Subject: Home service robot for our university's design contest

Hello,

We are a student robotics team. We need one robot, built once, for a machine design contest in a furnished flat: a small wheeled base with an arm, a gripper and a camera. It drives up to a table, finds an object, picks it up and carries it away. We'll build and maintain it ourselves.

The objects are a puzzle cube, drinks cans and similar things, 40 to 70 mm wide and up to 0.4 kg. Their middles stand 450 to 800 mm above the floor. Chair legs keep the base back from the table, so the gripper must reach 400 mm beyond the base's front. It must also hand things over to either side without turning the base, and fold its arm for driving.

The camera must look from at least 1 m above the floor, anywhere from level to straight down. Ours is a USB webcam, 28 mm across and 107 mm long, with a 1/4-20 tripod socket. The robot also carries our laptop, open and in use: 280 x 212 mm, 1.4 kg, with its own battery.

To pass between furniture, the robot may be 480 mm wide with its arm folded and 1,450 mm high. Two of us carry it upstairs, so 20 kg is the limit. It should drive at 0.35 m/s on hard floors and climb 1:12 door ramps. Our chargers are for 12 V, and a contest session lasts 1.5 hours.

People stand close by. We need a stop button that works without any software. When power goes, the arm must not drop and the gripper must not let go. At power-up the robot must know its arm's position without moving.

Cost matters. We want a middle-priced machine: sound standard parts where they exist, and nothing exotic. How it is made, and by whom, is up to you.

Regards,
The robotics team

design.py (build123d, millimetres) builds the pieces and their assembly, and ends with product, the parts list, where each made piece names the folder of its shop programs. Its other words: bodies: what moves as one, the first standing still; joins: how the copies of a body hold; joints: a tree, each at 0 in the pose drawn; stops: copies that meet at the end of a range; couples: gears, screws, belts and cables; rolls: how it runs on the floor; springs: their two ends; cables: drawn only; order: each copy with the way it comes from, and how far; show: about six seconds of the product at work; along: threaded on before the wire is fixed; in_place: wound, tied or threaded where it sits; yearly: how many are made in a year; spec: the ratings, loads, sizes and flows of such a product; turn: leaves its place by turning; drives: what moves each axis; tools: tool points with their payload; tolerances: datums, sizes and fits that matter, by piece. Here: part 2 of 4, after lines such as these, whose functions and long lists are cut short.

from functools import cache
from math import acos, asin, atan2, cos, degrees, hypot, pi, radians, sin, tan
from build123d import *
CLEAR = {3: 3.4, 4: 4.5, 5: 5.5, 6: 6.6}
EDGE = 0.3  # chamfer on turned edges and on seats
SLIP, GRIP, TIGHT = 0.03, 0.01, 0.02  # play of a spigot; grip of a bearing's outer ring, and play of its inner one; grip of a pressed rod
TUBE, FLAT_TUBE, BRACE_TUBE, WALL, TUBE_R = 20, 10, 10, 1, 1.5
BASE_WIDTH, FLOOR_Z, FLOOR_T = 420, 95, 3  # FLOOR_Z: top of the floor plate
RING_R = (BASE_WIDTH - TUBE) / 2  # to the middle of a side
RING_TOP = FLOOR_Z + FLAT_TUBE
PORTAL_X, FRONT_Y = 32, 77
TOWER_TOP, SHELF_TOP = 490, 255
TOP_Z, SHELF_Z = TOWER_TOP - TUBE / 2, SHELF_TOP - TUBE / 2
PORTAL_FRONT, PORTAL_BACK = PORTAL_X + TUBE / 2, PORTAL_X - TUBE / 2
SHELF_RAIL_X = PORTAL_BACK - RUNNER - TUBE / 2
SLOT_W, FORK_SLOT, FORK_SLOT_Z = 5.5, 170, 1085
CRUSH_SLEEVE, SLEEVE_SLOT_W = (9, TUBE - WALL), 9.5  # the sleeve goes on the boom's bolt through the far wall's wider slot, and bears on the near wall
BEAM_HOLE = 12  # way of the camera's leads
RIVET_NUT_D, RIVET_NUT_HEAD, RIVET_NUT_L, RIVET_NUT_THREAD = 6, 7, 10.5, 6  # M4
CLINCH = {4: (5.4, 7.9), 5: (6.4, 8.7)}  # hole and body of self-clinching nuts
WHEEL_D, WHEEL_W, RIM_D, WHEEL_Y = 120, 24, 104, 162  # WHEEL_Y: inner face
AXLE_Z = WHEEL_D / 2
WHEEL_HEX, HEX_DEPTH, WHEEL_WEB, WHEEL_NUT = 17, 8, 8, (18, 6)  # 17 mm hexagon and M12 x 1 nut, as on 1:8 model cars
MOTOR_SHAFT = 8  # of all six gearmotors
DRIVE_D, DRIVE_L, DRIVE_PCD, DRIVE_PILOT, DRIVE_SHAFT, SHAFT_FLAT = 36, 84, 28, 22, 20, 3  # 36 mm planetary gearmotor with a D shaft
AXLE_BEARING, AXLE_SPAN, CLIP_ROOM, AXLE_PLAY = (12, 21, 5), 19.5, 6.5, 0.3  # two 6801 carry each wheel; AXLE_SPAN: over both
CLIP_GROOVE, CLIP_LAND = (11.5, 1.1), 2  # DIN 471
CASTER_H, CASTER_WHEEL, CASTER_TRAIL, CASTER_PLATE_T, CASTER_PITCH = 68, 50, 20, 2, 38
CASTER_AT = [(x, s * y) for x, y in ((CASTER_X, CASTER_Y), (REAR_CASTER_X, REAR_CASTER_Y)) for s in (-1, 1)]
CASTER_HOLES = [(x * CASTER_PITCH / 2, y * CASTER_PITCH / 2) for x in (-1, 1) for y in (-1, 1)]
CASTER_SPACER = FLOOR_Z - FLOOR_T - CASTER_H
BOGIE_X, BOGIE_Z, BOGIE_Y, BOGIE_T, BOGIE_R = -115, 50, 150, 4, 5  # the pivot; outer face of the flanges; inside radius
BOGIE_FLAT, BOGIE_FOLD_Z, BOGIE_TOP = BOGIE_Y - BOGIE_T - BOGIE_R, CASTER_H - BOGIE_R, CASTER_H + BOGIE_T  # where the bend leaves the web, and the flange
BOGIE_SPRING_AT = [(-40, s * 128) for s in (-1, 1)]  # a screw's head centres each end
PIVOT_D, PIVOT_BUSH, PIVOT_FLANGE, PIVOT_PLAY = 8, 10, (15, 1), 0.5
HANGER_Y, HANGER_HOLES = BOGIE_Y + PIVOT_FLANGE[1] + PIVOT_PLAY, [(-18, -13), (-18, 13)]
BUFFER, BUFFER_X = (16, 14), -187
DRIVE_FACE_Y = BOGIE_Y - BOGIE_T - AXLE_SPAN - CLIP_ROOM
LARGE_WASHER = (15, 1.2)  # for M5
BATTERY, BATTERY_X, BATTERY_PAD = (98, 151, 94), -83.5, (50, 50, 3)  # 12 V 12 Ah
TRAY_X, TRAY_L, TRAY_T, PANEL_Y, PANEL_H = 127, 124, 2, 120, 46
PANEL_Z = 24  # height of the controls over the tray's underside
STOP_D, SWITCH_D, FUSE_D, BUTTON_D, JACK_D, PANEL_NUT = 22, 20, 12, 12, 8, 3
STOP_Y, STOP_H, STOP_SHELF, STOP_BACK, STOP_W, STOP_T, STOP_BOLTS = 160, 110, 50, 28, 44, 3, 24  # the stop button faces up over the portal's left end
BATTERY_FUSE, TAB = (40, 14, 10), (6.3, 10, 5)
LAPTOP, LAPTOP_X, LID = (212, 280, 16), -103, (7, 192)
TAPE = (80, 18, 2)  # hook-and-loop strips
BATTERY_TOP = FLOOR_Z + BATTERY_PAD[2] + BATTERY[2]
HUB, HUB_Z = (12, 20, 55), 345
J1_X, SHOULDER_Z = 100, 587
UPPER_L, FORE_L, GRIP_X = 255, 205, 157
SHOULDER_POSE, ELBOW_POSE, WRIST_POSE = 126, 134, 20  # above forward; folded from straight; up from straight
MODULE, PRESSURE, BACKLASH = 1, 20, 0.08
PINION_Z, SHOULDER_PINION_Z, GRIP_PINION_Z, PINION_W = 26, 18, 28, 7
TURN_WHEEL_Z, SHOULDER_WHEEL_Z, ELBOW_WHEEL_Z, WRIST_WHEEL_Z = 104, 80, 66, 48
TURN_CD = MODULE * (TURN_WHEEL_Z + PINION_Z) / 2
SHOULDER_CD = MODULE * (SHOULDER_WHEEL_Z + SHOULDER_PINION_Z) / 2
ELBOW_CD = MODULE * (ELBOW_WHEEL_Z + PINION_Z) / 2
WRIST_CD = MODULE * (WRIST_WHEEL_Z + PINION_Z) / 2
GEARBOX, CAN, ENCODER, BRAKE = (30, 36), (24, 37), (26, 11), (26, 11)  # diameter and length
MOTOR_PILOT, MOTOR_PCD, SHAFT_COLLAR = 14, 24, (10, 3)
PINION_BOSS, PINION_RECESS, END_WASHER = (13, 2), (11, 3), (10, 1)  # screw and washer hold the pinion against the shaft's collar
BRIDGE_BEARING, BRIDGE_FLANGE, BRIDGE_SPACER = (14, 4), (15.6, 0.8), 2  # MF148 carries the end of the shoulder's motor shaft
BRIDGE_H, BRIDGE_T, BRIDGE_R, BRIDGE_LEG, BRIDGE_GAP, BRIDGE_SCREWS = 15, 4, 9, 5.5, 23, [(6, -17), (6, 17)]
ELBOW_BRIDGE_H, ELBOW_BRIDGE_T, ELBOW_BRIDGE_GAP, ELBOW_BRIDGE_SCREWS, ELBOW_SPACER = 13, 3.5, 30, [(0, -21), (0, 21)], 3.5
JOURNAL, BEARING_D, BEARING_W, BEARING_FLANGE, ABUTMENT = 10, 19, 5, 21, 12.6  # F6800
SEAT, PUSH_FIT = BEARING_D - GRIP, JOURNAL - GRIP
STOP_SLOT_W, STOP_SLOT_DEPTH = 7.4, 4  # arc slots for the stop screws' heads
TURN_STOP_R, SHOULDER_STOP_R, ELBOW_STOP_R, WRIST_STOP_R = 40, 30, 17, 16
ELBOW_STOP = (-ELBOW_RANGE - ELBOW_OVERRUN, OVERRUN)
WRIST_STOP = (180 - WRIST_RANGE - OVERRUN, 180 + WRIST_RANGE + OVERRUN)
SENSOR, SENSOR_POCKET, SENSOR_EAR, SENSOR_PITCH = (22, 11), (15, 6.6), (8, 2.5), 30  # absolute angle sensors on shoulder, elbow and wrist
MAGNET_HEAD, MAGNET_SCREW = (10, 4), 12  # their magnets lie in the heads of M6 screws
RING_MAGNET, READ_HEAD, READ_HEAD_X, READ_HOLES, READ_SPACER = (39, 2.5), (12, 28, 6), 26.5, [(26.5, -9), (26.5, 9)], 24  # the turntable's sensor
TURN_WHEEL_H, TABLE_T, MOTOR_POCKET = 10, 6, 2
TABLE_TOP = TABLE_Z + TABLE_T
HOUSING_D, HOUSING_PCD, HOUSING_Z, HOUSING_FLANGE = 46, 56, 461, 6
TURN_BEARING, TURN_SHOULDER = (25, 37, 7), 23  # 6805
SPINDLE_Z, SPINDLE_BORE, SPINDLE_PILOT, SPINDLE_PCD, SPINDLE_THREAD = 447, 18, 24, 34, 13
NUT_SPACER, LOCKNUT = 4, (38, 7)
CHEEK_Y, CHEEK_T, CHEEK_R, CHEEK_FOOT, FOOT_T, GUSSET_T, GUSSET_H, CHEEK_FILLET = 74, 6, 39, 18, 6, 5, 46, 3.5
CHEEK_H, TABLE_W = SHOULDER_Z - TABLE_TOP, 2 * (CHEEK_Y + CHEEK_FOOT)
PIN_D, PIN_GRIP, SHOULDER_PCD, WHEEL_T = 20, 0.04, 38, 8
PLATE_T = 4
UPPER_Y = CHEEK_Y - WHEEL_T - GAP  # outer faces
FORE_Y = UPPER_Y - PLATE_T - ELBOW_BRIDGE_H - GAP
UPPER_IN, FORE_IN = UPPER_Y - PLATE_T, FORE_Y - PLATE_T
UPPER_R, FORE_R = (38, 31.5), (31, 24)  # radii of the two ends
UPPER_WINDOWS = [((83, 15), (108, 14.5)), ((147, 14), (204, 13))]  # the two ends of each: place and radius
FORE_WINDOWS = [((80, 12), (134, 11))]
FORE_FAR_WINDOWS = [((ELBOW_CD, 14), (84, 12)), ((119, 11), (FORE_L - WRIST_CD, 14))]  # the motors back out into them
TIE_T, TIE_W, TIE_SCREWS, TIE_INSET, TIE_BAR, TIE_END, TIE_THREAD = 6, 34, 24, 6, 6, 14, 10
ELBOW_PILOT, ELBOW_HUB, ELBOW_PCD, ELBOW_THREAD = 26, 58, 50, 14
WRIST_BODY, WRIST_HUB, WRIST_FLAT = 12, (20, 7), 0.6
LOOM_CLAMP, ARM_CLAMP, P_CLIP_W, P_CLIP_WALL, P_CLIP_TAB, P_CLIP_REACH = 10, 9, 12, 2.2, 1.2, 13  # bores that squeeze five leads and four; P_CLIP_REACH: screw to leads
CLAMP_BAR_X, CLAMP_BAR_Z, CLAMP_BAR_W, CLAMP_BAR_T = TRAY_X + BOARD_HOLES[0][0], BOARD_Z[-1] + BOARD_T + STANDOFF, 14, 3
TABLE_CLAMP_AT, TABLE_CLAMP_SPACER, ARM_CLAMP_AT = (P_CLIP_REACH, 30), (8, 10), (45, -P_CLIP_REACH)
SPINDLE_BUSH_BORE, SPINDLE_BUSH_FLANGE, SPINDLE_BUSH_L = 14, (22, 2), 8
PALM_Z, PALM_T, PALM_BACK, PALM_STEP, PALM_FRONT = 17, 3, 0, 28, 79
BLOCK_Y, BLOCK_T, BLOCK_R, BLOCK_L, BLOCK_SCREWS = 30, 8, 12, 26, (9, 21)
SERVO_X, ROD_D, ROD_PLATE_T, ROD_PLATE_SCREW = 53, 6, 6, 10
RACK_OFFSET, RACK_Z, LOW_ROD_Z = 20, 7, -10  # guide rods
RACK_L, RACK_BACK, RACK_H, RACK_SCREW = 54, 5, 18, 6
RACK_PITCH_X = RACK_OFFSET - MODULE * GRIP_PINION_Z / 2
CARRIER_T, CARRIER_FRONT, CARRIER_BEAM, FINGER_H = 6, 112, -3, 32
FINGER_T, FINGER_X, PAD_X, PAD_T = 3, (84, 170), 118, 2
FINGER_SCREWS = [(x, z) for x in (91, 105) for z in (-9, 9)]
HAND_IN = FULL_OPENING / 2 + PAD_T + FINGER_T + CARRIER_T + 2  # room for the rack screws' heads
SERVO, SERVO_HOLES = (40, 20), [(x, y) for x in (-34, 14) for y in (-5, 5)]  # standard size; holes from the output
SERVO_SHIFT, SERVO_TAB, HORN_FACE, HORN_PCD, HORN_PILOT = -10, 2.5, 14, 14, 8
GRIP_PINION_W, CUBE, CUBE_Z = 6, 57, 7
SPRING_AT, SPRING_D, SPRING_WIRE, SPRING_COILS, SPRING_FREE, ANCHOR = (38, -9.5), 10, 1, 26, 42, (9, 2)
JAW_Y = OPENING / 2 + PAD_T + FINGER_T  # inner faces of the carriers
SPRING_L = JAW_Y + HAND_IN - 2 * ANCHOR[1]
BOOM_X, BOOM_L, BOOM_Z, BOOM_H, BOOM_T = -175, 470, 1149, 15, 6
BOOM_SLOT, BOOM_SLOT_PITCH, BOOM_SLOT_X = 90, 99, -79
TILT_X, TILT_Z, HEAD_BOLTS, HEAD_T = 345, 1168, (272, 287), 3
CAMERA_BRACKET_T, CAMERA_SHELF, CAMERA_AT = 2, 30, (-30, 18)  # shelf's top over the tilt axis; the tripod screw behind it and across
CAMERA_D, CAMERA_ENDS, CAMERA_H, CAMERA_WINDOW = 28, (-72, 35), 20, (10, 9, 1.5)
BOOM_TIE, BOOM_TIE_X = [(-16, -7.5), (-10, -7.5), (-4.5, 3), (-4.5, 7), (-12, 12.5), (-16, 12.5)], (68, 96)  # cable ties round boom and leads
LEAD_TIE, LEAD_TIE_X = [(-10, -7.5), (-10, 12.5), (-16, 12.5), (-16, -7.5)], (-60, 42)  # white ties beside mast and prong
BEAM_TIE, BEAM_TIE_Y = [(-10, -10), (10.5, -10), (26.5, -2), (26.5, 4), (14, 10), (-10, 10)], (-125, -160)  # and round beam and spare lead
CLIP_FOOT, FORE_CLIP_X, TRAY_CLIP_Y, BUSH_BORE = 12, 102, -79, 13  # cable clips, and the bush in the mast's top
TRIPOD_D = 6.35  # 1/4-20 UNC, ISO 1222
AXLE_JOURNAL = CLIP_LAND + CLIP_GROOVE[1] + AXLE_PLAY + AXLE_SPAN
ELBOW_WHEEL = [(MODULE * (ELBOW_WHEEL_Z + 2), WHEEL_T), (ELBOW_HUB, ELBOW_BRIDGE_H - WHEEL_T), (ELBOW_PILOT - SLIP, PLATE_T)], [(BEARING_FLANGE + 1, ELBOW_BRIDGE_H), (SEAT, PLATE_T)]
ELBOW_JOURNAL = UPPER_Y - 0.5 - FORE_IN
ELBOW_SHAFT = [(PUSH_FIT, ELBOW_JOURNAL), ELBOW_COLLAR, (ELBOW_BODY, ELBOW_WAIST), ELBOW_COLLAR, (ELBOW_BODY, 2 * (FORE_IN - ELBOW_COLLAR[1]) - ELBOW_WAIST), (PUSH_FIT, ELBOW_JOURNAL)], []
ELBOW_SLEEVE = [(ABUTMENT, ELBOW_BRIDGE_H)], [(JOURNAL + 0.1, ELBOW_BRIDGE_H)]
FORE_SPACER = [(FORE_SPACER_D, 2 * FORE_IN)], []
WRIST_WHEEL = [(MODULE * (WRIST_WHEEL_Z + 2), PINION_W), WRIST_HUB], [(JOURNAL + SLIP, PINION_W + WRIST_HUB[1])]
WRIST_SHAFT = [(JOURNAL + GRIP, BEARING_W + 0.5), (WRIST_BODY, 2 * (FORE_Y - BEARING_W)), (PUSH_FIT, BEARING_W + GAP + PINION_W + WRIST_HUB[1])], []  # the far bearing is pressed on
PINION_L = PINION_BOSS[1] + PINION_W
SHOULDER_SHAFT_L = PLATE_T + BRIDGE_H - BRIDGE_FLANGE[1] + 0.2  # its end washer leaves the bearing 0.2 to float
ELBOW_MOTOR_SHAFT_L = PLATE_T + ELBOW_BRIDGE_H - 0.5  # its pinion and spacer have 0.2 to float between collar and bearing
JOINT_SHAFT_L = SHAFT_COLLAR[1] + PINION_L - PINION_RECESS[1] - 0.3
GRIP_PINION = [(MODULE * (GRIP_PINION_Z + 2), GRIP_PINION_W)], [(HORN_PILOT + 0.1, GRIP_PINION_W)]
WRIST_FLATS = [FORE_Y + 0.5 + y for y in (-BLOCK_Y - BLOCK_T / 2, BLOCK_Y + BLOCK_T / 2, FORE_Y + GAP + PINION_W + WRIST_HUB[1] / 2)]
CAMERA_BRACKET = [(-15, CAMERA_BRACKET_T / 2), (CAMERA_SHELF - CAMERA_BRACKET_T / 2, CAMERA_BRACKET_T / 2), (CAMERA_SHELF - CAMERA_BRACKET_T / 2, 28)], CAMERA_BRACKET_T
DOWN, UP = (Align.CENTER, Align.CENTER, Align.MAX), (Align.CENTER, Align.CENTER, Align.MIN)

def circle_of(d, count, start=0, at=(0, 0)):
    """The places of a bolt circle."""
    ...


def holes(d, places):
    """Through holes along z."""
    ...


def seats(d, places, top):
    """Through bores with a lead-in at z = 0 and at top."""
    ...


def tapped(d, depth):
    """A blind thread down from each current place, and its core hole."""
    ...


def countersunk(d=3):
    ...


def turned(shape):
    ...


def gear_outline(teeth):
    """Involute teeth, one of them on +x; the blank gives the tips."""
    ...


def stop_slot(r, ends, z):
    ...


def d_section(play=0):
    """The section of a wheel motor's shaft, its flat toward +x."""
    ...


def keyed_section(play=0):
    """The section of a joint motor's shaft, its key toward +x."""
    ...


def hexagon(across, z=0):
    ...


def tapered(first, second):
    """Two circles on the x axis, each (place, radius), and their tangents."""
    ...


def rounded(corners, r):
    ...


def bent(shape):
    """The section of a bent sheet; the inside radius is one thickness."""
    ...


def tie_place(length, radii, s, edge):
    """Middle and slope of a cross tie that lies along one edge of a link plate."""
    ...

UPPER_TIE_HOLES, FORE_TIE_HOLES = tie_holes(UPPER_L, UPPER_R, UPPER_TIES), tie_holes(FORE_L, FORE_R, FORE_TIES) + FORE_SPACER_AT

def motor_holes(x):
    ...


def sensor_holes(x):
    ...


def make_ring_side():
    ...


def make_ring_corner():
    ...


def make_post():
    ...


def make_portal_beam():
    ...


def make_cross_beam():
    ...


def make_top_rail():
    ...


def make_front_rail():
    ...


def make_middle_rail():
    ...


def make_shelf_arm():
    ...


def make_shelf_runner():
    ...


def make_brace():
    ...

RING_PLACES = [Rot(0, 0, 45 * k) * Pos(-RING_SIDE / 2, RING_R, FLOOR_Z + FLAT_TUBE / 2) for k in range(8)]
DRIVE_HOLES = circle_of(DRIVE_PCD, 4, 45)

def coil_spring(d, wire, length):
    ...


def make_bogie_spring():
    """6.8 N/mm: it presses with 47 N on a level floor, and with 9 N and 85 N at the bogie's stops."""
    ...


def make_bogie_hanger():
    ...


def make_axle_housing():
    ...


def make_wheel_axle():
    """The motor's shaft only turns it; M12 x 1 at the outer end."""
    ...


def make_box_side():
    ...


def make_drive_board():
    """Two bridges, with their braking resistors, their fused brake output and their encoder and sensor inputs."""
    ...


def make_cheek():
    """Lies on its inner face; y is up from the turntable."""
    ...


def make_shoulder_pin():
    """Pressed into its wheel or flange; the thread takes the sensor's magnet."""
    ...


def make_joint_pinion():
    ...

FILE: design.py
def make_elbow_bridge():
    """Lies on its back like the shoulder's. Its legs are tapped, as it runs close under the upper arm's plate."""
    with BuildPart() as part:
        with BuildSketch():
            for x, y in ELBOW_BRIDGE_SCREWS:
                add(tapered((0, BRIDGE_R), (hypot(x, y), BRIDGE_LEG)), rotation=degrees(atan2(y, x)))
        extrude(amount=ELBOW_BRIDGE_H)
        with Locations((0, 0, ELBOW_BRIDGE_T)):
            Box(4 * BRIDGE_R, ELBOW_BRIDGE_GAP, ELBOW_BRIDGE_H, align=UP, mode=Mode.SUBTRACT)
        seats(BRIDGE_BEARING[0] - GRIP, [(0, 0)], ELBOW_BRIDGE_T)
        holes(4, ELBOW_BRIDGE_SCREWS)
    return part.part


# ================================================================ upper arm and forearm
def link_plate(length, radii, windows, ties):
    with BuildPart() as part:
        extrude(tapered((0, radii[0]), (length, radii[1])), PLATE_T, dir=(0, 0, 1))
        for window in windows:
            extrude(tapered(*window), PLATE_T, both=True, mode=Mode.SUBTRACT)
        holes(CLEAR[3], ties)
    return part.part


def motor_mount(x):
    seats(MOTOR_PILOT, [(x, 0)], PLATE_T)
    with Locations(*[(*p, PLATE_T) for p in motor_holes(x)]):
        countersunk()


BRIDGE_SCREW_AT = [(SHOULDER_CD + x, y) for x, y in BRIDGE_SCREWS]
ELBOW_BRIDGE_SCREW_AT = [(ELBOW_CD + x, y) for x, y in ELBOW_BRIDGE_SCREWS]


def make_upper_drive_plate():
    with BuildPart() as part:
        add(link_plate(UPPER_L, UPPER_R, UPPER_WINDOWS, UPPER_TIE_HOLES))
        seats(SEAT, [(0, 0)], PLATE_T)
        seats(ELBOW_PILOT, [(UPPER_L, 0)], PLATE_T)
        holes(CLEAR[4], circle_of(ELBOW_PCD, 3, 0, (UPPER_L, 0)))
        holes(4, [(-SHOULDER_STOP_R, 0)] + BRIDGE_SCREW_AT)
        holes(3, sensor_holes(0))
        motor_mount(SHOULDER_CD)
    return part.part


def make_upper_idle_plate():
    with BuildPart() as part:
        add(link_plate(UPPER_L, UPPER_R, UPPER_WINDOWS, UPPER_TIE_HOLES))
        seats(SEAT, [(0, 0), (UPPER_L, 0)], PLATE_T)
        holes(3, sensor_holes(UPPER_L))
        holes(4, [ARM_CLAMP_AT])
    return part.part


def make_forearm_drive_plate():
    with BuildPart() as part:
        add(link_plate(FORE_L, FORE_R, FORE_WINDOWS, FORE_TIE_HOLES))
        seats(JOURNAL + SLIP, [(0, 0)], PLATE_T)
        seats(SEAT, [(FORE_L, 0)], PLATE_T)
        holes(4, [(ELBOW_STOP_R, 0), (FORE_L - WRIST_STOP_R, 0)])
        holes(CLEAR[4], ELBOW_BRIDGE_SCREW_AT)
        motor_mount(ELBOW_CD)
        motor_mount(FORE_L - WRIST_CD)
    return part.part


def make_forearm_idle_plate():
    with BuildPart() as part:
        add(link_plate(FORE_L, FORE_R, FORE_FAR_WINDOWS, FORE_TIE_HOLES))
        seats(JOURNAL + SLIP, [(0, 0)], PLATE_T)
        seats(SEAT, [(FORE_L, 0)], PLATE_T)
        holes(3, sensor_holes(FORE_L))
    return part.part


def tie_windows(half):
    """Middles, length and width of a tie's two windows."""
    length = half - TIE_END - TIE_BAR / 2
    return [(s * (length + TIE_BAR) / 2, 0) for s in (-1, 1)], length, TIE_W - 2 * TIE_BAR


def cross_tie(half):
    places, length, width = tie_windows(half)
    with BuildPart() as part:
        with BuildSketch():
            Rectangle(2 * half, TIE_W)
            with Locations(*places):
                RectangleRounded(length, width, 4, mode=Mode.SUBTRACT)
        extrude(amount=TIE_T)
        with Locations(*[Plane((s * half, y * TIE_SCREWS / 2, TIE_T / 2), z_dir=(s, 0, 0)) for s in (-1, 1) for y in (-1, 1)]):
            tapped(3, TIE_THREAD)
    return part.part


def make_upper_tie():
    return cross_tie(UPPER_IN)


def make_forearm_tie():
    return cross_tie(FORE_IN)


def make_forearm_spacer():
    with BuildPart() as part:
        revolve(turned(FORE_SPACER), Axis.Z)
        with Locations(Rot(180, 0, 0), Pos(0, 0, 2 * FORE_IN)):
            tapped(3, TIE_THREAD)
    return part.part


def make_elbow_wheel():
    with BuildPart() as part:
        revolve(turned(ELBOW_WHEEL), Axis.Z)
        extrude(gear_outline(ELBOW_WHEEL_Z), ELBOW_BRIDGE_H + PLATE_T, mode=Mode.INTERSECT)
        holes(4, circle_of(ELBOW_PCD, 3))
        extrude(stop_slot(ELBOW_STOP_R, ELBOW_STOP, 0), STOP_SLOT_DEPTH, mode=Mode.SUBTRACT)
    return part.part


def make_elbow_shaft():
    with BuildPart() as part:
        revolve(turned(ELBOW_SHAFT), Axis.Z)
        with Locations(Rot(180, 0, 0), Pos(0, 0, 2 * (FORE_IN + ELBOW_JOURNAL))):
            tapped(6, ELBOW_THREAD)
    return part.part


def make_elbow_sleeve():
    with BuildPart() as part:
        revolve(turned(ELBOW_SLEEVE), Axis.Z)
    return part.part


# ================================================================ wrist and gripper
def make_wrist_wheel():
    with BuildPart() as part:
        revolve(turned(WRIST_WHEEL), Axis.Z)
        extrude(gear_outline(WRIST_WHEEL_Z), PINION_W + WRIST_HUB[1], mode=Mode.INTERSECT)
        extrude(stop_slot(WRIST_STOP_R, WRIST_STOP, 0), STOP_SLOT_DEPTH, mode=Mode.SUBTRACT)
        with Locations(Plane.XZ * Pos(0, PINION_W + WRIST_HUB[1] / 2)):
            Cylinder(2, WRIST_HUB[0], align=UP, mode=Mode.SUBTRACT)
    return part.part


WRIST_FLAT_W = 6
WRIST_FLAT_AT = list(zip(WRIST_FLATS, [d / 2 - WRIST_FLAT for d in (WRIST_BODY, WRIST_BODY, JOURNAL)]))


def make_wrist_shaft():
    """Three flats toward -y take the set screws, and the thread in its far end the sensor's magnet."""
    with BuildPart() as part:
        revolve(turned(WRIST_SHAFT), Axis.Z)
        with Locations(Rot(180, 0, 0)):
            tapped(6, ELBOW_THREAD)
        with Locations(*[(0, -r, z) for z, r in WRIST_FLAT_AT]):
            Box(WRIST_BODY, 2, WRIST_FLAT_W, align=(Align.CENTER, Align.MAX, Align.CENTER), mode=Mode.SUBTRACT)
    return part.part


def make_wrist_block():
    with BuildPart() as part:
        with BuildSketch():
            with BuildLine():
                Polyline((-BLOCK_R, 0), (-BLOCK_R, 8), (-3, PALM_Z), (BLOCK_L, PALM_Z), (BLOCK_L, -BLOCK_R), (0, -BLOCK_R))
                RadiusArc((0, -BLOCK_R), (-BLOCK_R, 0), BLOCK_R)
            make_face()
        extrude(amount=BLOCK_T, dir=(0, 0, 1))
        seats(WRIST_BODY + SLIP, [(0, 0)], BLOCK_T)
        with Locations(*[Plane((x, PALM_Z, BLOCK_T / 2), z_dir=(0, 1, 0)) for x in BLOCK_SCREWS]):
            tapped(3, 8)
        with Locations(Plane.XZ * Pos(0, BLOCK_T / 2)):
            Cylinder(2, 2 * BLOCK_R, align=UP, mode=Mode.SUBTRACT)
    return part.part


PALM_HOLES = [(x, s * (BLOCK_Y + BLOCK_T / 2)) for s in (-1, 1) for x in BLOCK_SCREWS] + [
    (SERVO_X + x * ROD_PLATE_SCREW, s * (HAND_IN + ROD_PLATE_T / 2)) for s in (-1, 1) for x in (-1, 1)]
PALM_SERVO_HOLES = [(SERVO_X + y, x) for x, y in SERVO_HOLES]
RODS = [(-RACK_OFFSET, RACK_Z), (RACK_OFFSET, RACK_Z), (0, LOW_ROD_Z)]
ANCHOR_AT = (SPRING_AT[0] - SERVO_X, SPRING_AT[1])


def make_palm_plate():
    narrow, wide = FORE_IN - 3, HAND_IN + ROD_PLATE_T + 1
    side = [(PALM_BACK, narrow), (PALM_STEP, narrow), (PALM_STEP, wide), (PALM_FRONT, wide)]
    with BuildPart() as part:
        with BuildSketch():
            add(rounded([(x, -y) for x, y in side] + side[::-1], 2))
            with Locations((SERVO_X, SERVO_SHIFT)):
                Rectangle(SERVO[1] + 0.6, SERVO[0] + 0.6, mode=Mode.SUBTRACT)
        extrude(amount=PALM_T)
        holes(CLEAR[3], PALM_HOLES)
        holes(3, PALM_SERVO_HOLES)
    return part.part


def make_rod_plate():
    half = PALM_FRONT - SERVO_X
    with BuildPart() as part:
        with BuildSketch() as plan:
            Rectangle(2 * half, 2 * PALM_Z)
            fillet(plan.vertices().group_by(Axis.Y)[0], 12)
        extrude(amount=ROD_PLATE_T)
        seats(ROD_D - TIGHT, RODS, ROD_PLATE_T)
        holes(3, [ANCHOR_AT])
        with Locations(*[Plane((s * ROD_PLATE_SCREW, PALM_Z, ROD_PLATE_T / 2), z_dir=(0, 1, 0)) for s in (-1, 1)]):
            tapped(3, 8)
    return part.part


RACK_GAPS = [pi * MODULE * k for k in range(18)]


def make_rack():
    """Slides on its rod along z; the teeth point to +x."""
    flank = tan(radians(PRESSURE))
    width = lambda height: pi * MODULE / 4 + BACKLASH / 2 + height * flank
    with BuildPart() as part:
        with BuildSketch(), Locations((-RACK_BACK, 0)):
            Rectangle(RACK_BACK + RACK_PITCH_X + MODULE, RACK_H, align=(Align.MIN, Align.CENTER))
        extrude(amount=RACK_L)
        with BuildSketch(Plane.XZ), Locations(*[(RACK_PITCH_X, z) for z in RACK_GAPS]):
            Polygon(*[(h * MODULE, s * width(h * MODULE)) for h, s in ((-1.25, -1), (1.1, -1), (1.1, 1), (-1.25, 1))], align=None)
        extrude(amount=RACK_H, both=True, mode=Mode.SUBTRACT)
        holes(ROD_D + SLIP, [(0, 0)])
        with Locations(*[Pos(0, s * RACK_SCREW) * Rot(180, 0, 0) for s in (-1, 1)]):
            tapped(3, 8)
    return part.part


def carrier(corners, rack_x, anchors=()):
    with BuildPart() as part:
        extrude(rounded(corners, 1.5), CARRIER_T)
        holes(ROD_D + 0.2, [(rack_x, RACK_Z), (SERVO_X, LOW_ROD_Z)])
        holes(CLEAR[3], rack_holes(rack_x))
        holes(3, [*FINGER_SCREWS, *anchors])
    return part.part


def rack_holes(x):
    return [(x, RACK_Z + s * RACK_SCREW) for s in (-1, 1)]


def make_long_carrier():
    """Reaches from the rear rack under pinion and front rack to its finger."""
    x, h = SERVO_X - RACK_OFFSET, FINGER_H / 2
    return carrier([(x - RACK_BACK, -h), (CARRIER_FRONT, -h), (CARRIER_FRONT, h), (PALM_FRONT + 1, h), (PALM_FRONT + 1, CARRIER_BEAM),
                    (x + RACK_BACK, CARRIER_BEAM), (x + RACK_BACK, h), (x - RACK_BACK, h)], x, [SPRING_AT])


def make_short_carrier():
    x, h = SERVO_X + RACK_OFFSET, FINGER_H / 2
    return carrier([(SERVO_X - 7, -h), (CARRIER_FRONT, -h), (CARRIER_FRONT, h), (x - RACK_BACK, h), (x - RACK_BACK, CARRIER_BEAM), (SERVO_X - 7, CARRIER_BEAM)], x)


def make_finger():
    with BuildPart() as part:
        with BuildSketch(), Locations((sum(FINGER_X) / 2, 0)):
            RectangleRounded(FINGER_X[1] - FINGER_X[0], FINGER_H, 2)
        extrude(amount=FINGER_T)
        with Locations(*[(*p, FINGER_T) for p in FINGER_SCREWS]):
            countersunk()
    return part.part


def make_finger_pad():
    with BuildPart() as part:
        with BuildSketch(), Locations(((PAD_X + FINGER_X[1]) / 2, 0)):
            RectangleRounded(FINGER_X[1] - PAD_X, FINGER_H, 2)
        extrude(amount=PAD_T)
    return part.part


def make_grip_spring():
    """0.54 N/mm: it pulls with 6.5 N at shut jaws, 22 N on the cube and 28 N at full opening."""
    return coil_spring(SPRING_D, SPRING_WIRE, SPRING_L)


def make_grip_pinion():
    with BuildPart() as part:
        revolve(turned(GRIP_PINION), Axis.Z)
        extrude(gear_outline(GRIP_PINION_Z), GRIP_PINION_W, mode=Mode.INTERSECT)
        holes(CLEAR[3], circle_of(HORN_PCD, 4))
    return part.part


# ================================================================ boom and camera head
def make_boom():
    """Its x is the robot's."""
    with BuildPart() as part:
        with BuildSketch():
            with Locations((BOOM_X + BOOM_L / 2, 0)):
                RectangleRounded(BOOM_L, BOOM_H, 1.5)
            with Locations(*[(BOOM_SLOT_X + k * BOOM_SLOT_PITCH, 0) for k in range(4)]):
                SlotOverall(BOOM_SLOT, SLOT_W, mode=Mode.SUBTRACT)
        extrude(amount=BOOM_T)
        holes(CLEAR[4], [(x, 0) for x in HEAD_BOLTS])
    return part.part


def make_servo_plate():
    """Its origin is on the tilt axis."""
    low, high, back = BOOM_Z - TILT_Z - BOOM_H / 2, BOOM_Z - TILT_Z + BOOM_H / 2, HEAD_BOLTS[0] - TILT_X - 7
    with BuildPart() as part:
        with BuildSketch():
            add(rounded([(back, low), (0, low), (20, high), (20, 15), (-42, 15), (-42, high), (back, high)], 2))
            with Locations((SERVO_SHIFT, 0)):
                Rectangle(SERVO[0] + 0.6, SERVO[1] + 0.6, mode=Mode.SUBTRACT)
        extrude(amount=HEAD_T)
        holes(3, SERVO_HOLES)
        holes(CLEAR[4], [(x - TILT_X, BOOM_Z - TILT_Z) for x in HEAD_BOLTS])
    return part.part


def make_camera_bracket():
    """Its x is up from the tilt axis, its y to the rear."""
    with BuildPart() as part:
        extrude(bent(CAMERA_BRACKET), 50, both=True)
        extrude(rounded([(-13, -13), (12, -13), (22, 3), (CAMERA_SHELF + 5, 3), (CAMERA_SHELF + 5, 44), (8, 44), (-13, 10)], 4), 40, mode=Mode.INTERSECT)
        fillet(part.edges().filter_by(Axis.X).group_by(Axis.Z)[-1], 4)
        holes(HORN_PILOT + 0.2, [(0, 0)])
        holes(CLEAR[3], circle_of(HORN_PCD, 4))
        with Locations(Plane.YZ):
            holes(CLEAR[6], [(-CAMERA_AT[0], CAMERA_AT[1])])
    return part.part


# ================================================================ bought parts, drawn to their outside sizes
def stack(*steps, z=0, bore=0):
    """Cylinders (diameter, length) one on the other, up from z."""
    with BuildPart() as part:
        for d, length in steps:
            with Locations((0, 0, z)):
                Cylinder(d / 2, length, align=UP)
            z += length
        if bore:
            Hole(bore / 2)
    return part.part


@cache
def cap_screw(d, length):
    head, key = {3: (5.5, 2.5), 4: (7, 3), 5: (8.5, 4)}[d]
    with BuildPart() as part:
        add(stack((d, length), (head, d), z=-length))
        chamfer(part.edges().sort_by(Axis.Z)[-1], 0.1 * d)
        extrude(hexagon(key, d), -0.55 * d, mode=Mode.SUBTRACT)
    return part.part


@cache
def button_screw(d, length):
    head, high, key = {3: (5.7, 1.65, 2), 4: (7.6, 2.2, 2.5), 5: (9.5, 2.75, 3), 6: (10.5, 3.3, 4), TRIPOD_D: (11.1, 3.35, 4)}[d]
    with BuildPart() as part:
        with BuildSketch(Plane.XZ):
            with BuildLine():
                Polyline((0.65 * key, high), (0, high), (0, -length), (d / 2, -length), (d / 2, 0), (head / 2, 0), (head / 2, 0.15 * high))
                RadiusArc((head / 2, 0.15 * high), (0.65 * key, high), -0.6 * head)
            make_face()
        revolve(axis=Axis.Z)
        extrude(hexagon(key, high), -0.6 * high, mode=Mode.SUBTRACT)
    return part.part


@cache
def sunk_screw(d, length):
    head, key = {3: (6.72, 2), 4: (8.96, 2.5)}[d]
    with BuildPart() as part:
        with BuildSketch(Plane.XZ):
            Polygon((0, 0), (0, -length), (d / 2, -length), (d / 2, (d - head) / 2), (head / 2, 0), align=None)
        revolve(axis=Axis.Z)
        extrude(hexagon(key), -0.65 * key, mode=Mode.SUBTRACT)
    return part.part


@cache
def set_screw(length):
    with BuildPart() as part:
        Cylinder(2, length, align=DOWN)
        chamfer(part.edges().sort_by(Axis.Z)[0], 0.45)
        extrude(hexagon(2), -2, mode=Mode.SUBTRACT)
    return part.part


@cache
def lock_nut(d):
    across, body, high = {3: (5.5, 2.4, 4), 4: (7, 3.2, 5), 5: (8, 4.7, 6.2)}[d]
    with BuildPart() as part:
        extrude(hexagon(across), body)
        Cylinder(0.47 * across, high, align=UP)
        Hole(d / 2)
    return part.part


@cache
def clinch_nut(d):
    shank, body = CLINCH[d]
    return stack((shank, 0.9), (body, 2), z=-0.9, bore=d)


def make_rivet_nut():
    """Its head is flush at z = 0; the bulge that setting raises under the wall is left out"""
    with BuildPart() as part:
        Cylinder(RIVET_NUT_D / 2, RIVET_NUT_L, align=DOWN)
        Cone(RIVET_NUT_D / 2, RIVET_NUT_HEAD / 2, (RIVET_NUT_HEAD - RIVET_NUT_D) / 2, align=DOWN)
        CounterBoreHole(2, 2.3, RIVET_NUT_L - RIVET_NUT_THREAD)
    return part.part


@cache
def dowel(d, length):
    with BuildPart() as part:
        Cylinder(d / 2, length, align=UP)
        chamfer(part.edges().filter_by(GeomType.CIRCLE), 0.4)
    return part.part


@cache
def standoff(length):
    with BuildPart() as part:
        extrude(hexagon(5), length)
        Cylinder(1.5, 7, align=DOWN)
        with Locations((0, 0, length)):
            Hole(1.5, 7)
    return part.part


def nut(across, high, d):
    with BuildPart() as part:
        extrude(hexagon(across), high)
        Hole(d / 2)
    return part.part


def make_circlip():
    with BuildPart() as part:
        with BuildSketch():
            with Locations((-0.4, 0)):
                Circle(7.1)
            with Locations((7.2, 0)):
                RectangleRounded(3.4, 7.6, 1.2)
            Circle(CLIP_GROOVE[0] / 2, mode=Mode.SUBTRACT)
            Rectangle(10, 1.2, align=(Align.MIN, Align.CENTER), mode=Mode.SUBTRACT)
        extrude(amount=1)
    return part.part


def make_buffer():
    with BuildPart() as part:
        Cone(0.42 * BUFFER[0], BUFFER[0] / 2, BUFFER[1], align=DOWN)
    return part.part


def grommet(hole, bore, grip):
    return stack((hole + 3, 1.5), (hole, grip), (hole + 3, 1.5), z=-1.5, bore=bore)


def make_beam_grommet():
    """It snaps into the front wall, and its sleeve lines the rear one."""
    return stack((BEAM_HOLE - 0.2, TUBE - 1.5), (BEAM_HOLE + 3, 1.5), (BEAM_HOLE, WALL), (BEAM_HOLE + 3, 1.5), z=-TUBE, bore=BEAM_HOLE - 3)


def make_flanged_outer_ring():
    """The flange's back is at z = 0, the body below."""
    with BuildPart() as part:
        add(stack((BEARING_D, BEARING_W - 1), (BEARING_FLANGE, 1), z=1 - BEARING_W, bore=13))
        with Locations((0, 0, 1), (0, 0, 1 - BEARING_W)):
            Hole(8.3, 0.3)
    return part.part


def make_locknut():
    with BuildPart() as part:
        add(stack(LOCKNUT, bore=TURN_BEARING[0]))
        with PolarLocations(LOCKNUT[0] / 2, 4):
            Box(4, 5, 3 * LOCKNUT[1], mode=Mode.SUBTRACT)
    return part.part


def gearbox(steps, places, depth):
    """Its face is at z = 0, the pilot and the shaft toward +z."""
    with BuildPart() as part:
        add(stack(*steps, z=-sum(length for _, length in steps[:-1])))
        Hole(SHAFT_COLLAR[0] / 2 + SLIP, 12)
        with Locations(*places):
            Hole(1.5, depth)
    return part.part


def make_joint_gearbox():
    return gearbox([GEARBOX, (MOTOR_PILOT - SLIP, 2)], motor_holes(0), 6)


def make_wheel_motor():
    return gearbox([(33, 12), (31, 2), (35, DRIVE_L - 48), (DRIVE_D, 34), (DRIVE_PILOT, 2)], DRIVE_HOLES, 6.5)


def make_joint_shaft():
    """With its key, and M3 in its end, which stops short of the washer."""
    with BuildPart() as part:
        add(stack((SHAFT_COLLAR[0], 11.9 + SHAFT_COLLAR[1]), z=-11.9))
        extrude(keyed_section(), JOINT_SHAFT_L)
        with Locations((0, 0, JOINT_SHAFT_L)):
            Hole(1.5, 9)
    return part.part


def make_shoulder_shaft():
    """With its key; it runs on through the bridge's bearing, and has M3 in its end."""
    with BuildPart() as part:
        add(stack((SHAFT_COLLAR[0], 11.9 + SHAFT_COLLAR[1]), (MOTOR_SHAFT, SHOULDER_SHAFT_L - SHAFT_COLLAR[1]), z=-11.9))
        extrude(keyed_section(), SHAFT_COLLAR[1] + PINION_L - 0.3)
        with Locations((0, 0, SHOULDER_SHAFT_L)):
            Hole(1.5, 9)
    return part.part


def make_elbow_motor_shaft():
    """With its key; it runs on into the bridge's bearing, where retaining compound holds it."""
    with BuildPart() as part:
        add(stack((SHAFT_COLLAR[0], 11.9 + SHAFT_COLLAR[1]), (MOTOR_SHAFT - TIGHT, ELBOW_MOTOR_SHAFT_L - SHAFT_COLLAR[1]), z=-11.9))
        chamfer(part.edges().sort_by(Axis.Z)[-1], EDGE)
        extrude(keyed_section(), JOINT_SHAFT_L)
    return part.part


def make_wheel_shaft():
    with BuildPart() as part:
        add(stack((SHAFT_COLLAR[0], 11.9 + 2), z=-11.9))
        extrude(d_section(), DRIVE_SHAFT)
    return part.part


def make_wheel_core():
    with BuildPart() as part:
        add(stack((RIM_D, WHEEL_W), bore=AXLE_BEARING[0] + 0.2))
        extrude(hexagon(WHEEL_HEX + 0.1), HEX_DEPTH, mode=Mode.SUBTRACT)
        with Locations((0, 0, WHEEL_W)):
            Hole(15, WHEEL_W - HEX_DEPTH - WHEEL_WEB)
    return part.part


def make_tyre():
    with BuildPart() as part:
        add(stack((WHEEL_D, WHEEL_W)))
        fillet(part.edges().filter_by(GeomType.CIRCLE), 5)
        Hole(RIM_D / 2)
    return part.part


def make_angle_sensor():
    """A cap over its magnet; the lead leaves along x."""
    with BuildPart() as part:
        with BuildSketch():
            SlotCenterToCenter(SENSOR_PITCH, SENSOR_EAR[0], rotation=90)
        extrude(amount=SENSOR_EAR[1])
        add(stack(SENSOR))
        Cylinder(SENSOR_POCKET[0] / 2, SENSOR_POCKET[1], align=UP, mode=Mode.SUBTRACT)
        holes(CLEAR[3], sensor_holes(0))
    return part.part


def make_magnet_screw():
    with BuildPart() as part:
        extrude(hexagon(MAGNET_HEAD[0]), MAGNET_HEAD[1])
        Cylinder(3, MAGNET_SCREW, align=DOWN)
    return part.part


def make_read_head():
    """Its origin is on the turntable's axis."""
    with BuildPart() as part:
        with Locations((READ_HEAD_X, 0)):
            add(block(READ_HEAD))
        holes(CLEAR[3], READ_HOLES)
    return part.part


def make_spring_anchor():
    with BuildPart() as part:
        extrude(hexagon(ANCHOR[0]), ANCHOR[1])
        Cylinder(1.5, 5, align=DOWN)
        with BuildSketch(Plane.XZ), Locations((0, ANCHOR[1] + 1.5)):
            SlotOverall(7, 4.5, rotation=90)
            with Locations((0, 1)):
                Circle(1, mode=Mode.SUBTRACT)
        extrude(amount=0.75, both=True)
    return part.part


def make_caster_plate():
    with BuildPart() as part:
        with BuildSketch():
            RectangleRounded(50, 50, 5)
        extrude(amount=-CASTER_PLATE_T)
        holes(CLEAR[4], CASTER_HOLES)
        add(stack((16, 2), (8, 8.2), (34, 3), z=-CASTER_PLATE_T - 13.2))
    return part.part


def make_caster_fork():
    axle = CASTER_WHEEL / 2 - CASTER_H
    with BuildPart() as part:
        with BuildSketch(Plane.XZ):
            add(rounded([(17, -8), (-22, -8), (-CASTER_TRAIL - 8, axle - 7), (-CASTER_TRAIL + 9, axle - 7), (17, -15)], 3))
        extrude(amount=13, both=True)
        with Locations((0, 0, -13.1)):
            Box(80, 21, 60, align=DOWN, mode=Mode.SUBTRACT)
        add(stack((34, 3), z=-8.1))
        Hole(4.05)
        with Locations(Plane.XZ * Pos(-CASTER_TRAIL, axle)):
            Cylinder(3, 28)
    return part.part


def make_caster_wheel():
    with BuildPart() as part:
        Cylinder(CASTER_WHEEL / 2, 20.6)
        fillet(part.edges().filter_by(GeomType.CIRCLE), 4)
        Hole(3.05)
    return part.part


BATTERY_TABS = [(s * 22, BATTERY[1] / 2 - 14) for s in (-1, 1)]


def make_battery():
    with BuildPart() as part:
        Box(*BATTERY, align=UP)
        fillet(part.edges().filter_by(Axis.Z), 3)
        with Locations(*[(*p, BATTERY[2]) for p in BATTERY_TABS]):
            Box(*TAB, align=UP)
    return part.part


def make_battery_fuse():
    """Its receptacle grips the battery's tab, which stands on the origin."""
    with BuildPart() as part:
        with Locations((BATTERY_FUSE[0] / 2 - TAB[0], 0)):
            add(block(BATTERY_FUSE))
        Box(TAB[0] - 0.05, *TAB[1:], align=UP, mode=Mode.SUBTRACT)
    return part.part

def make_servo_case():
    """The face of its tabs is at z = 0, the output toward +z."""
    with BuildPart() as part:
        with Locations((SERVO_SHIFT, 0, 7)):
            Box(*SERVO, 36.5, align=DOWN)
        fillet(part.edges().filter_by(Axis.Z), 1.5)
        with Locations((SERVO_SHIFT, 0, 0)):
            Box(55, 18, SERVO_TAB, align=DOWN)
        Cylinder(6.5, 8.5, align=UP)
        holes(4, SERVO_HOLES)
        with Locations((0, 0, 8.5)):
            Hole(3 + SLIP, 12)
    return part.part


def make_servo_horn():
    with BuildPart() as part:
        add(stack((6, 12), (9, 2.4), (20, 3), (HORN_PILOT, 1), z=HORN_FACE - 17.4))
        holes(3, circle_of(HORN_PCD, 4))
    return part.part


def make_camera():
    """Stands on its tripod socket and looks along +x; ribs at the back, a window in each side of the lens hood, and the pivot screw of its foot."""
    back, front = CAMERA_ENDS
    with BuildPart() as part:
        with Locations(Plane.YZ * Pos(0, CAMERA_H)):
            add(stack((CAMERA_D, 9), *[(CAMERA_D - 1.2, 1.5), (CAMERA_D - 0.4, 2)] * 8, (CAMERA_D, front - back - 52), (CAMERA_D - 1.5, 2), (CAMERA_D, 13), z=back))
        fillet(part.edges().filter_by(GeomType.CIRCLE).sort_by(Axis.X)[0], 2.5)
        with BuildSketch():
            SlotOverall(26, 16)
        extrude(amount=CAMERA_H - 6)
        with Locations(Plane.XZ * Pos(0, 4)):
            Cylinder(3.5, 18)
        for s in (-1, 1):
            extrude(Plane.XZ.offset(s * 9) * Pos(0, 4) * hexagon(2.5), 1.5, dir=(0, s, 0), mode=Mode.SUBTRACT)
            with BuildSketch(Plane.XZ.offset(s * CAMERA_D / 2)), Locations((front - 6.5, CAMERA_H)):
                RectangleRounded(*CAMERA_WINDOW)
            extrude(amount=-s * 1.3, mode=Mode.SUBTRACT)
        with Locations(Plane.YZ.offset(front) * Pos(0, CAMERA_H)):
            Hole(CAMERA_D / 2 - 2, 6)
        Hole(TRIPOD_D / 2, 8)
    return part.part


def make_laptop():
    """Open, with the hinge at +x."""
    depth, width, high = LAPTOP
    with BuildPart() as part:
        with BuildSketch():
            RectangleRounded(depth, width, 8)
        extrude(amount=high)
        chamfer(part.edges().group_by(Axis.Z)[0], 3)
        with BuildSketch(Plane.XY.offset(high)):
            with Locations((24, 0)):
                RectangleRounded(106, 256, 3)
            with Locations((-68, 0)):
                RectangleRounded(48, 84, 3)
        extrude(amount=-1, mode=Mode.SUBTRACT)
        with BuildSketch(Plane.XY.offset(high - 1)):
            with Locations((32.5, 0)), GridLocations(17, 18, 5, 14):
                Rectangle(13.5, 14.5)
            with Locations(*[(-18.5, s * y) for s in (-1, 1) for y in (63, 81, 99, 117)]):
                Rectangle(13.5, 14.5)
            with Locations((-18.5, 0)):
                Rectangle(13.5, 104.5)
        extrude(amount=2)
        with Locations((depth / 2 - 2 - LID[0] / 2, 0, high)):
            Box(LID[0], width - 4, LID[1], align=UP)
        fillet(part.edges().filter_by(Axis.X).group_by(Axis.Z)[-1], 8)
        with Locations((depth / 2 - 2 - LID[0], 0, high + LID[1] / 2 + 6)):
            Box(2, 256, 146, mode=Mode.SUBTRACT)
    return part.part


def block(size, r=2):
    with BuildPart() as part:
        with BuildSketch():
            RectangleRounded(*size[:2], r)
        extrude(amount=size[2])
    return part.part


def panel_part(d, front, rear, panel=TRAY_T):
    """A control in its panel hole: the panel's face is at z = 0."""
    return stack(*rear, (d, panel + PANEL_NUT + 2), *front, z=-panel - PANEL_NUT - 2 - sum(length for _, length in rear))


def panel_nut(d, panel=TRAY_T):
    with BuildPart() as part:
        extrude(hexagon(d + 3, -panel), -PANEL_NUT)
        Hole(d / 2)
    return part.part


def make_stop_button():
    with BuildPart() as part:
        add(panel_part(STOP_D, [(29, 8), (18, 6), (40, 11)], [(21, 35)], STOP_T))
        fillet(part.edges().sort_by(Axis.Z)[-1], 6)
    return part.part


def cable_tie(corners):
    """Drawn tight round those corners; its head stands on the first side."""
    with BuildPart() as part:
        with BuildSketch():
            Polygon(*corners, align=None)
            offset(amount=1)
            with Locations((Vector(corners[0]) + Vector(corners[1])) / 2):
                Rectangle(4.5, 7)
            Polygon(*corners, align=None, mode=Mode.SUBTRACT)
        extrude(amount=2.5)
    return part.part


def cable_clip(low, high, width):
    """A saddle on an adhesive foot; the leads run along x, between low and high."""
    with BuildPart() as part:
        add(block((CLIP_FOOT, CLIP_FOOT, 1.5), 1))
        with BuildSketch(Plane.YZ):
            with Locations((0, 0.2)):
                RectangleRounded(width + 2.4, high + 1, 1, align=(Align.CENTER, Align.MIN))
            with Locations((0, (low + high) / 2)):
                RectangleRounded(width, high - low, 1.5, mode=Mode.SUBTRACT)
        extrude(amount=2.5, both=True)
    return part.part


def p_clip(bore):
    """Its screw stands on the origin; the leads run along x, P_CLIP_REACH toward +y."""
    r = bore / 2 + P_CLIP_WALL
    with BuildPart() as part:
        with BuildSketch():
            Circle(P_CLIP_W / 2)
            Rectangle(P_CLIP_W, P_CLIP_REACH, align=(Align.CENTER, Align.MIN))
        extrude(amount=P_CLIP_TAB)
        with Locations(Plane.YZ * Pos(P_CLIP_REACH, r)):
            Cylinder(r, P_CLIP_W)
            Hole(bore / 2)
        Hole(CLEAR[4] / 2)
    return part.part


def make_spindle_bush():
    """Its ribs are squeezed in the bore; its flange stands on z = 0."""
    with BuildPart() as part:
        add(stack((SPINDLE_BORE + 0.3, SPINDLE_BUSH_L), SPINDLE_BUSH_FLANGE, z=-SPINDLE_BUSH_L, bore=SPINDLE_BUSH_BORE))
        fillet(part.edges().filter_by(GeomType.CIRCLE).sort_by(SortBy.RADIUS)[:2], 1.8)
    return part.part


def make_mast_bush():
    """Its ribs are squeezed in the tube."""
    with BuildPart() as part:
        add(block((TUBE, TUBE, 1.5), TUBE_R))
        with BuildSketch():
            RectangleRounded(TUBE - 2 * WALL + 0.3, TUBE - 2 * WALL + 0.3, TUBE_R)
        extrude(amount=-8)
        Hole(BUSH_BORE / 2)
    return part.part


def make_cube():
    with BuildPart() as part:
        with Locations(*[(x * CUBE / 3, y * CUBE / 3, z * CUBE / 3) for x in (-1, 0, 1) for y in (-1, 0, 1) for z in (-1, 0, 1)]):
            Box(*[CUBE / 3] * 3)
        for plane in (Plane.XY, Plane.YZ, Plane.ZX):
            with BuildSketch(plane.offset(-CUBE / 6), plane.offset(CUBE / 6)):
                Rectangle(CUBE + 2, CUBE + 2)
                Rectangle(CUBE - 3, CUBE - 3, mode=Mode.SUBTRACT)
            extrude(amount=0.6, both=True, mode=Mode.SUBTRACT)
    return part.part


# ================================================================ places
X, Y, Z = Vector(1, 0, 0), Vector(0, 1, 0), Vector(0, 0, 1)
FLIP = Rot(180, 0, 0)
WORLD = Location()
TABLE = Pos(J1_X, 0, 0)
SHOULDER = Pos(J1_X, 0, SHOULDER_Z)
UPPER = SHOULDER * Rot(0, -SHOULDER_POSE, 0)
FORE = UPPER * Pos(UPPER_L, 0, 0) * Rot(0, ELBOW_POSE, 0)
HAND = FORE * Pos(FORE_L, 0, 0) * Rot(0, -WRIST_POSE, 0)
TILT = Pos(TILT_X, 0, TILT_Z)


def along(origin, x, y):
    return Plane(origin, x_dir=x, z_dir=x.cross(y)).location


def near(link, y, x=0, z=0):
    """On a link, with +z toward the robot's right side (-y)."""
    return link * Pos(x, y, z) * Rot(90, 0, 0)


def far(link, y, x=0, z=0):
    return link * Pos(x, y, z) * Rot(-90, 0, 0)


def spin(angle):
    return Rot(0, 0, angle)


def meshed(wheel, teeth, toward, wheel_turn):
    """How a pinion stands whose middle lies toward that angle from a wheel."""
    return spin(toward + 180 + (180 + (toward - wheel_turn) * wheel) / teeth)


def tie_places(link, length, radii, ties):
    return [link * Pos(x, 0, z) * Rot(0, -slope, 0) * spin(90) * Pos(0, 0, -TIE_T / 2) for x, z, slope in (tie_place(length, radii, *tie) for tie in ties)]


FLOOR_UNDER = FLOOR_Z - FLOOR_T
DRIVES = [along((0, s * DRIVE_FACE_Y, AXLE_Z), -s * X, Z) for s in (-1, 1)]  # right, left: +z points outward
AXLES = [place * Pos(0, 0, CLIP_ROOM + AXLE_SPAN - AXLE_JOURNAL) for place in DRIVES]
AXLE_BEARINGS = [place * Pos(0, 0, CLIP_ROOM + z) for place in DRIVES for z in (0, AXLE_SPAN - AXLE_BEARING[2])]
WHEELS = [place * Pos(0, 0, WHEEL_Y - DRIVE_FACE_Y) for place in DRIVES]
BOGIE_PIVOTS = [along((BOGIE_X, s * BOGIE_Y, BOGIE_Z), -s * X, Z) for s in (-1, 1)]
SLEEVE_ENDS = [place * Pos(0, 0, -BOGIE_T - PIVOT_PLAY) for place in BOGIE_PIVOTS]
CASTERS = [Pos(x, y, CASTER_H) for x, y in CASTER_AT]
SPRING_SEATS = [Pos(x, y, BOGIE_TOP) for x, y in BOGIE_SPRING_AT] + [Pos(x, y, FLOOR_UNDER) * FLIP for x, y in BOGIE_SPRING_AT]
STOP_FOOT, STOP_AT = along((PORTAL_BACK, STOP_Y, TOP_Z), Z, Y), Pos(PORTAL_BACK - STOP_BACK, STOP_Y, TOP_Z + STOP_H)
TRAY = Pos(TRAY_X, 0, SHELF_TOP)
PLUS_TAB = Pos(BATTERY_X, 0, BATTERY_TOP) * Pos(*BATTERY_TABS[1])
MOTORS = [TABLE * Pos(-TURN_CD, 0, TABLE_TOP - MOTOR_POCKET) * FLIP, near(UPPER, -UPPER_IN, SHOULDER_CD), near(FORE, -FORE_IN, ELBOW_CD), near(FORE, -FORE_IN, FORE_L - WRIST_CD)]
SHAFTS = [MOTORS[0] * meshed(TURN_WHEEL_Z, PINION_Z, 180, 0), MOTORS[1] * meshed(SHOULDER_WHEEL_Z, SHOULDER_PINION_Z, 0, -SHOULDER_POSE),
          MOTORS[2] * meshed(ELBOW_WHEEL_Z, PINION_Z, 0, ELBOW_POSE), MOTORS[3] * meshed(WRIST_WHEEL_Z, PINION_Z, 180, WRIST_POSE)]
PINIONS = [place * Pos(0, 0, SHAFT_COLLAR[1]) for place in SHAFTS]
PINION_ENDS = [PINIONS[k] * Pos(0, 0, PINION_L - PINION_RECESS[1]) for k in (0, 3)] + [SHAFTS[1] * Pos(0, 0, SHOULDER_SHAFT_L)]
BRIDGE, ELBOW_BRIDGE = far(UPPER, -UPPER_Y - BRIDGE_H, SHOULDER_CD), far(FORE, -FORE_Y - ELBOW_BRIDGE_H, ELBOW_CD)
BRIDGE_BEARINGS = [place * Pos(0, 0, t + BRIDGE_FLANGE[1] - BRIDGE_BEARING[1]) for place, t in ((BRIDGE, BRIDGE_T), (ELBOW_BRIDGE, ELBOW_BRIDGE_T))]
CHEEKS = [near(TABLE * spin(a), -CHEEK_Y, 0, TABLE_TOP) for a in (0, 180)]
PIVOTS = [place * Pos(0, CHEEK_H, -WHEEL_T) for place in CHEEKS]
BEARINGS = [near(UPPER, -UPPER_Y), far(UPPER, UPPER_Y), far(UPPER, -UPPER_IN, UPPER_L), near(UPPER, UPPER_IN, UPPER_L), far(FORE, -FORE_IN, FORE_L), near(FORE, FORE_IN, FORE_L)]
TURN_BEARINGS = [TABLE * Pos(0, 0, HOUSING_Z + k * (TURN_BEARING[2] + TURN_SHOULDER)) for k in (0, 1)]
ELBOW_ENDS = [near(FORE, -UPPER_Y), far(FORE, UPPER_Y)]
SENSORS = [far(UPPER, -UPPER_IN), far(UPPER, UPPER_Y, UPPER_L), far(FORE, FORE_Y, FORE_L)]
MAGNETS = [far(SHOULDER, 0.5 - UPPER_IN), ELBOW_ENDS[1] * Pos(0, 0, 1.6), far(HAND, FORE_Y + 0.5)]
READ_HEAD_AT = TABLE * Pos(0, 0, TOWER_TOP - HOUSING_FLANGE - READ_SPACER - READ_HEAD[2])
ANCHORS = [far(HAND, -JAW_Y, *SPRING_AT), near(HAND, HAND_IN, *SPRING_AT)]
RACKS = [HAND * Pos(SERVO_X, 0, RACK_Z) * spin(a) * far(WORLD, -JAW_Y, -RACK_OFFSET) for a in (0, 180)]
FINGERS = [far(HAND, -JAW_Y), near(HAND, JAW_Y)]
SERVOS = [HAND * Pos(SERVO_X, 0, PALM_Z + PALM_T) * spin(90) * FLIP, far(TILT, -TUBE / 2)]
GRIP_TURN = degrees((RACK_GAPS[11] - JAW_Y) / (MODULE * GRIP_PINION_Z / 2))
HORNS = [SERVOS[0] * spin(GRIP_TURN), SERVOS[1]]
CAMERA_PLATE = along(TILT.position + Y * (HORN_FACE - TUBE / 2 + CAMERA_BRACKET_T), Z, -X)
CAMERA = TILT * Pos(CAMERA_AT[0], HORN_FACE - TUBE / 2 + CAMERA_BRACKET_T - CAMERA_AT[1], CAMERA_SHELF)
LAPTOP_AT = Pos(LAPTOP_X, 0, SHELF_TOP + TAPE[2])
HUB_AT = Pos(PORTAL_FRONT + HUB[0] / 2, -RING_R, HUB_Z)
BOOM_Y = -TUBE / 2 - BOOM_T
CLAMP_BAR = Pos(CLAMP_BAR_X, 0, CLAMP_BAR_Z)
CLAMPS = [CLAMP_BAR * Pos(0, -P_CLIP_REACH, CLAMP_BAR_T), TABLE * Pos(*TABLE_CLAMP_AT, TABLE_TOP + TABLE_CLAMP_SPACER[1]) * spin(90), near(UPPER, UPPER_IN, *ARM_CLAMP_AT)]


def on_panel(x):
    return far(TRAY, PANEL_Y, x, PANEL_Z)


if __name__ == "__main__":
    ring_side, ring_corner, post, cross_beam, top_rail = make_ring_side(), make_ring_corner(), make_post(), make_cross_beam(), make_top_rail()
    middle_rail, shelf_arm, shelf_runner, brace = make_middle_rail(), make_shelf_arm(), make_shelf_runner(), make_brace()
    bogie_hanger, wheel_motor, wheel_shaft, axle_housing, wheel_axle = make_bogie_hanger(), make_wheel_motor(), make_wheel_shaft(), make_axle_housing(), make_wheel_axle()
    axle_outer, axle_inner, circlip = stack(AXLE_BEARING[1:], bore=15.1), stack((14.9, AXLE_BEARING[2]), bore=AXLE_BEARING[0]), make_circlip()
    wheel_core, tyre, wheel_nut = make_wheel_core(), make_tyre(), nut(*WHEEL_NUT, AXLE_BEARING[0])
    pivot_bush = stack((PIVOT_BUSH, BOGIE_T), PIVOT_FLANGE, z=-BOGIE_T, bore=PIVOT_D + 2 * SLIP)
    pivot_sleeve = stack((PIVOT_D, HANGER_Y - BOGIE_Y + BOGIE_T + PIVOT_PLAY), bore=5.3)
    caster_plate, caster_fork, caster_wheel, caster_spacer = make_caster_plate(), make_caster_fork(), make_caster_wheel(), nut(8, CASTER_SPACER, 4)
    box_side, drive_board, tape, rivet_nut = make_box_side(), make_drive_board(), block(TAPE), make_rivet_nut()
    bogie_spring, spindle_bush, loom_clamp = make_bogie_spring(), make_spindle_bush(), p_clip(LOOM_CLAMP)
    push_button, button_nut = panel_part(BUTTON_D, [(15, 1.5), (9, 2.5)], [(9, 8)]), panel_nut(BUTTON_D)
    turn_outer, turn_inner = stack(TURN_BEARING[1:], bore=29), stack((28.8, TURN_BEARING[2]), bore=TURN_BEARING[0])
    outer_ring, inner_ring = make_flanged_outer_ring(), stack((12.9, BEARING_W), z=1 - BEARING_W, bore=JOURNAL)
    joint_gearbox, can, encoder = make_joint_gearbox(), stack(CAN, z=-GEARBOX[1] - CAN[1]), stack(ENCODER, z=-GEARBOX[1] - CAN[1] - ENCODER[1])
    brake = stack(BRAKE, z=-GEARBOX[1] - CAN[1] - ENCODER[1] - BRAKE[1])
    wheel_brake = stack(BRAKE, z=-DRIVE_L - BRAKE[1])
    joint_shaft, joint_pinion, end_washer = make_joint_shaft(), make_joint_pinion(), stack(END_WASHER, bore=3.2)
    bridge_outer = stack((BRIDGE_BEARING[0], BRIDGE_BEARING[1] - BRIDGE_FLANGE[1]), BRIDGE_FLANGE, bore=10.2)
    bridge_inner = stack((SHAFT_COLLAR[0], BRIDGE_BEARING[1]), bore=MOTOR_SHAFT)
    angle_sensor, magnet_screw, read_spacer = make_angle_sensor(), make_magnet_screw(), stack((6, READ_SPACER), bore=3.2)
    forearm_spacer, spring_anchor, lead_tie = make_forearm_spacer(), make_spring_anchor(), cable_tie(LEAD_TIE)
    cheek, shoulder_pin, upper_tie, forearm_tie, elbow_sleeve = make_cheek(), make_shoulder_pin(), make_upper_tie(), make_forearm_tie(), make_elbow_sleeve()
    wrist_block, rod_plate, rack, finger, finger_pad = make_wrist_block(), make_rod_plate(), make_rack(), make_finger(), make_finger_pad()
    servo_case, servo_horn, boom_tie, beam_tie = make_servo_case(), make_servo_horn(), cable_tie(BOOM_TIE), cable_tie(BEAM_TIE)
    elbow_washer, large_washer, crush_sleeve = stack((12, 1.6), bore=6.4), stack(LARGE_WASHER, bore=5.3), stack(CRUSH_SLEEVE, bore=5.3)

    assembly = Compound(children=[
        *[place * ring_side for place in RING_PLACES[::2]],  # Ring side
        *[place * ring_corner for place in RING_PLACES[1::2]],  # Ring corner
        *[along((PORTAL_X, s * RING_R, RING_TOP), Z, s * Y) * post for s in (-1, 1)],  # Post
        *[along((RING_R, s * FRONT_Y, RING_TOP), Z, X) * post for s in (-1, 1)],  # Post
        along((PORTAL_X, -RING_R, TOP_Z), Y, Z) * make_portal_beam(),  # Portal beam-1
        *[along((x, TUBE / 2 - RING_R, SHELF_Z), Y, Z) * cross_beam for x in (PORTAL_X, SHELF_RAIL_X)],  # Cross beam
        *[along((PORTAL_FRONT, s * FRONT_Y, TOP_Z), X, Z) * top_rail for s in (-1, 1)],  # Top rail
        along((RING_R, TUBE / 2 - FRONT_Y, TOP_Z), Y, Z) * make_front_rail(),  # Front rail-1
        *[along((PORTAL_FRONT, s * FRONT_Y, SHELF_Z), X, Z) * middle_rail for s in (-1, 1)],  # Middle rail
        *[along((PORTAL_BACK, s * RING_R, SHELF_Z), -X, Z) * shelf_arm for s in (-1, 1)],  # Shelf arm
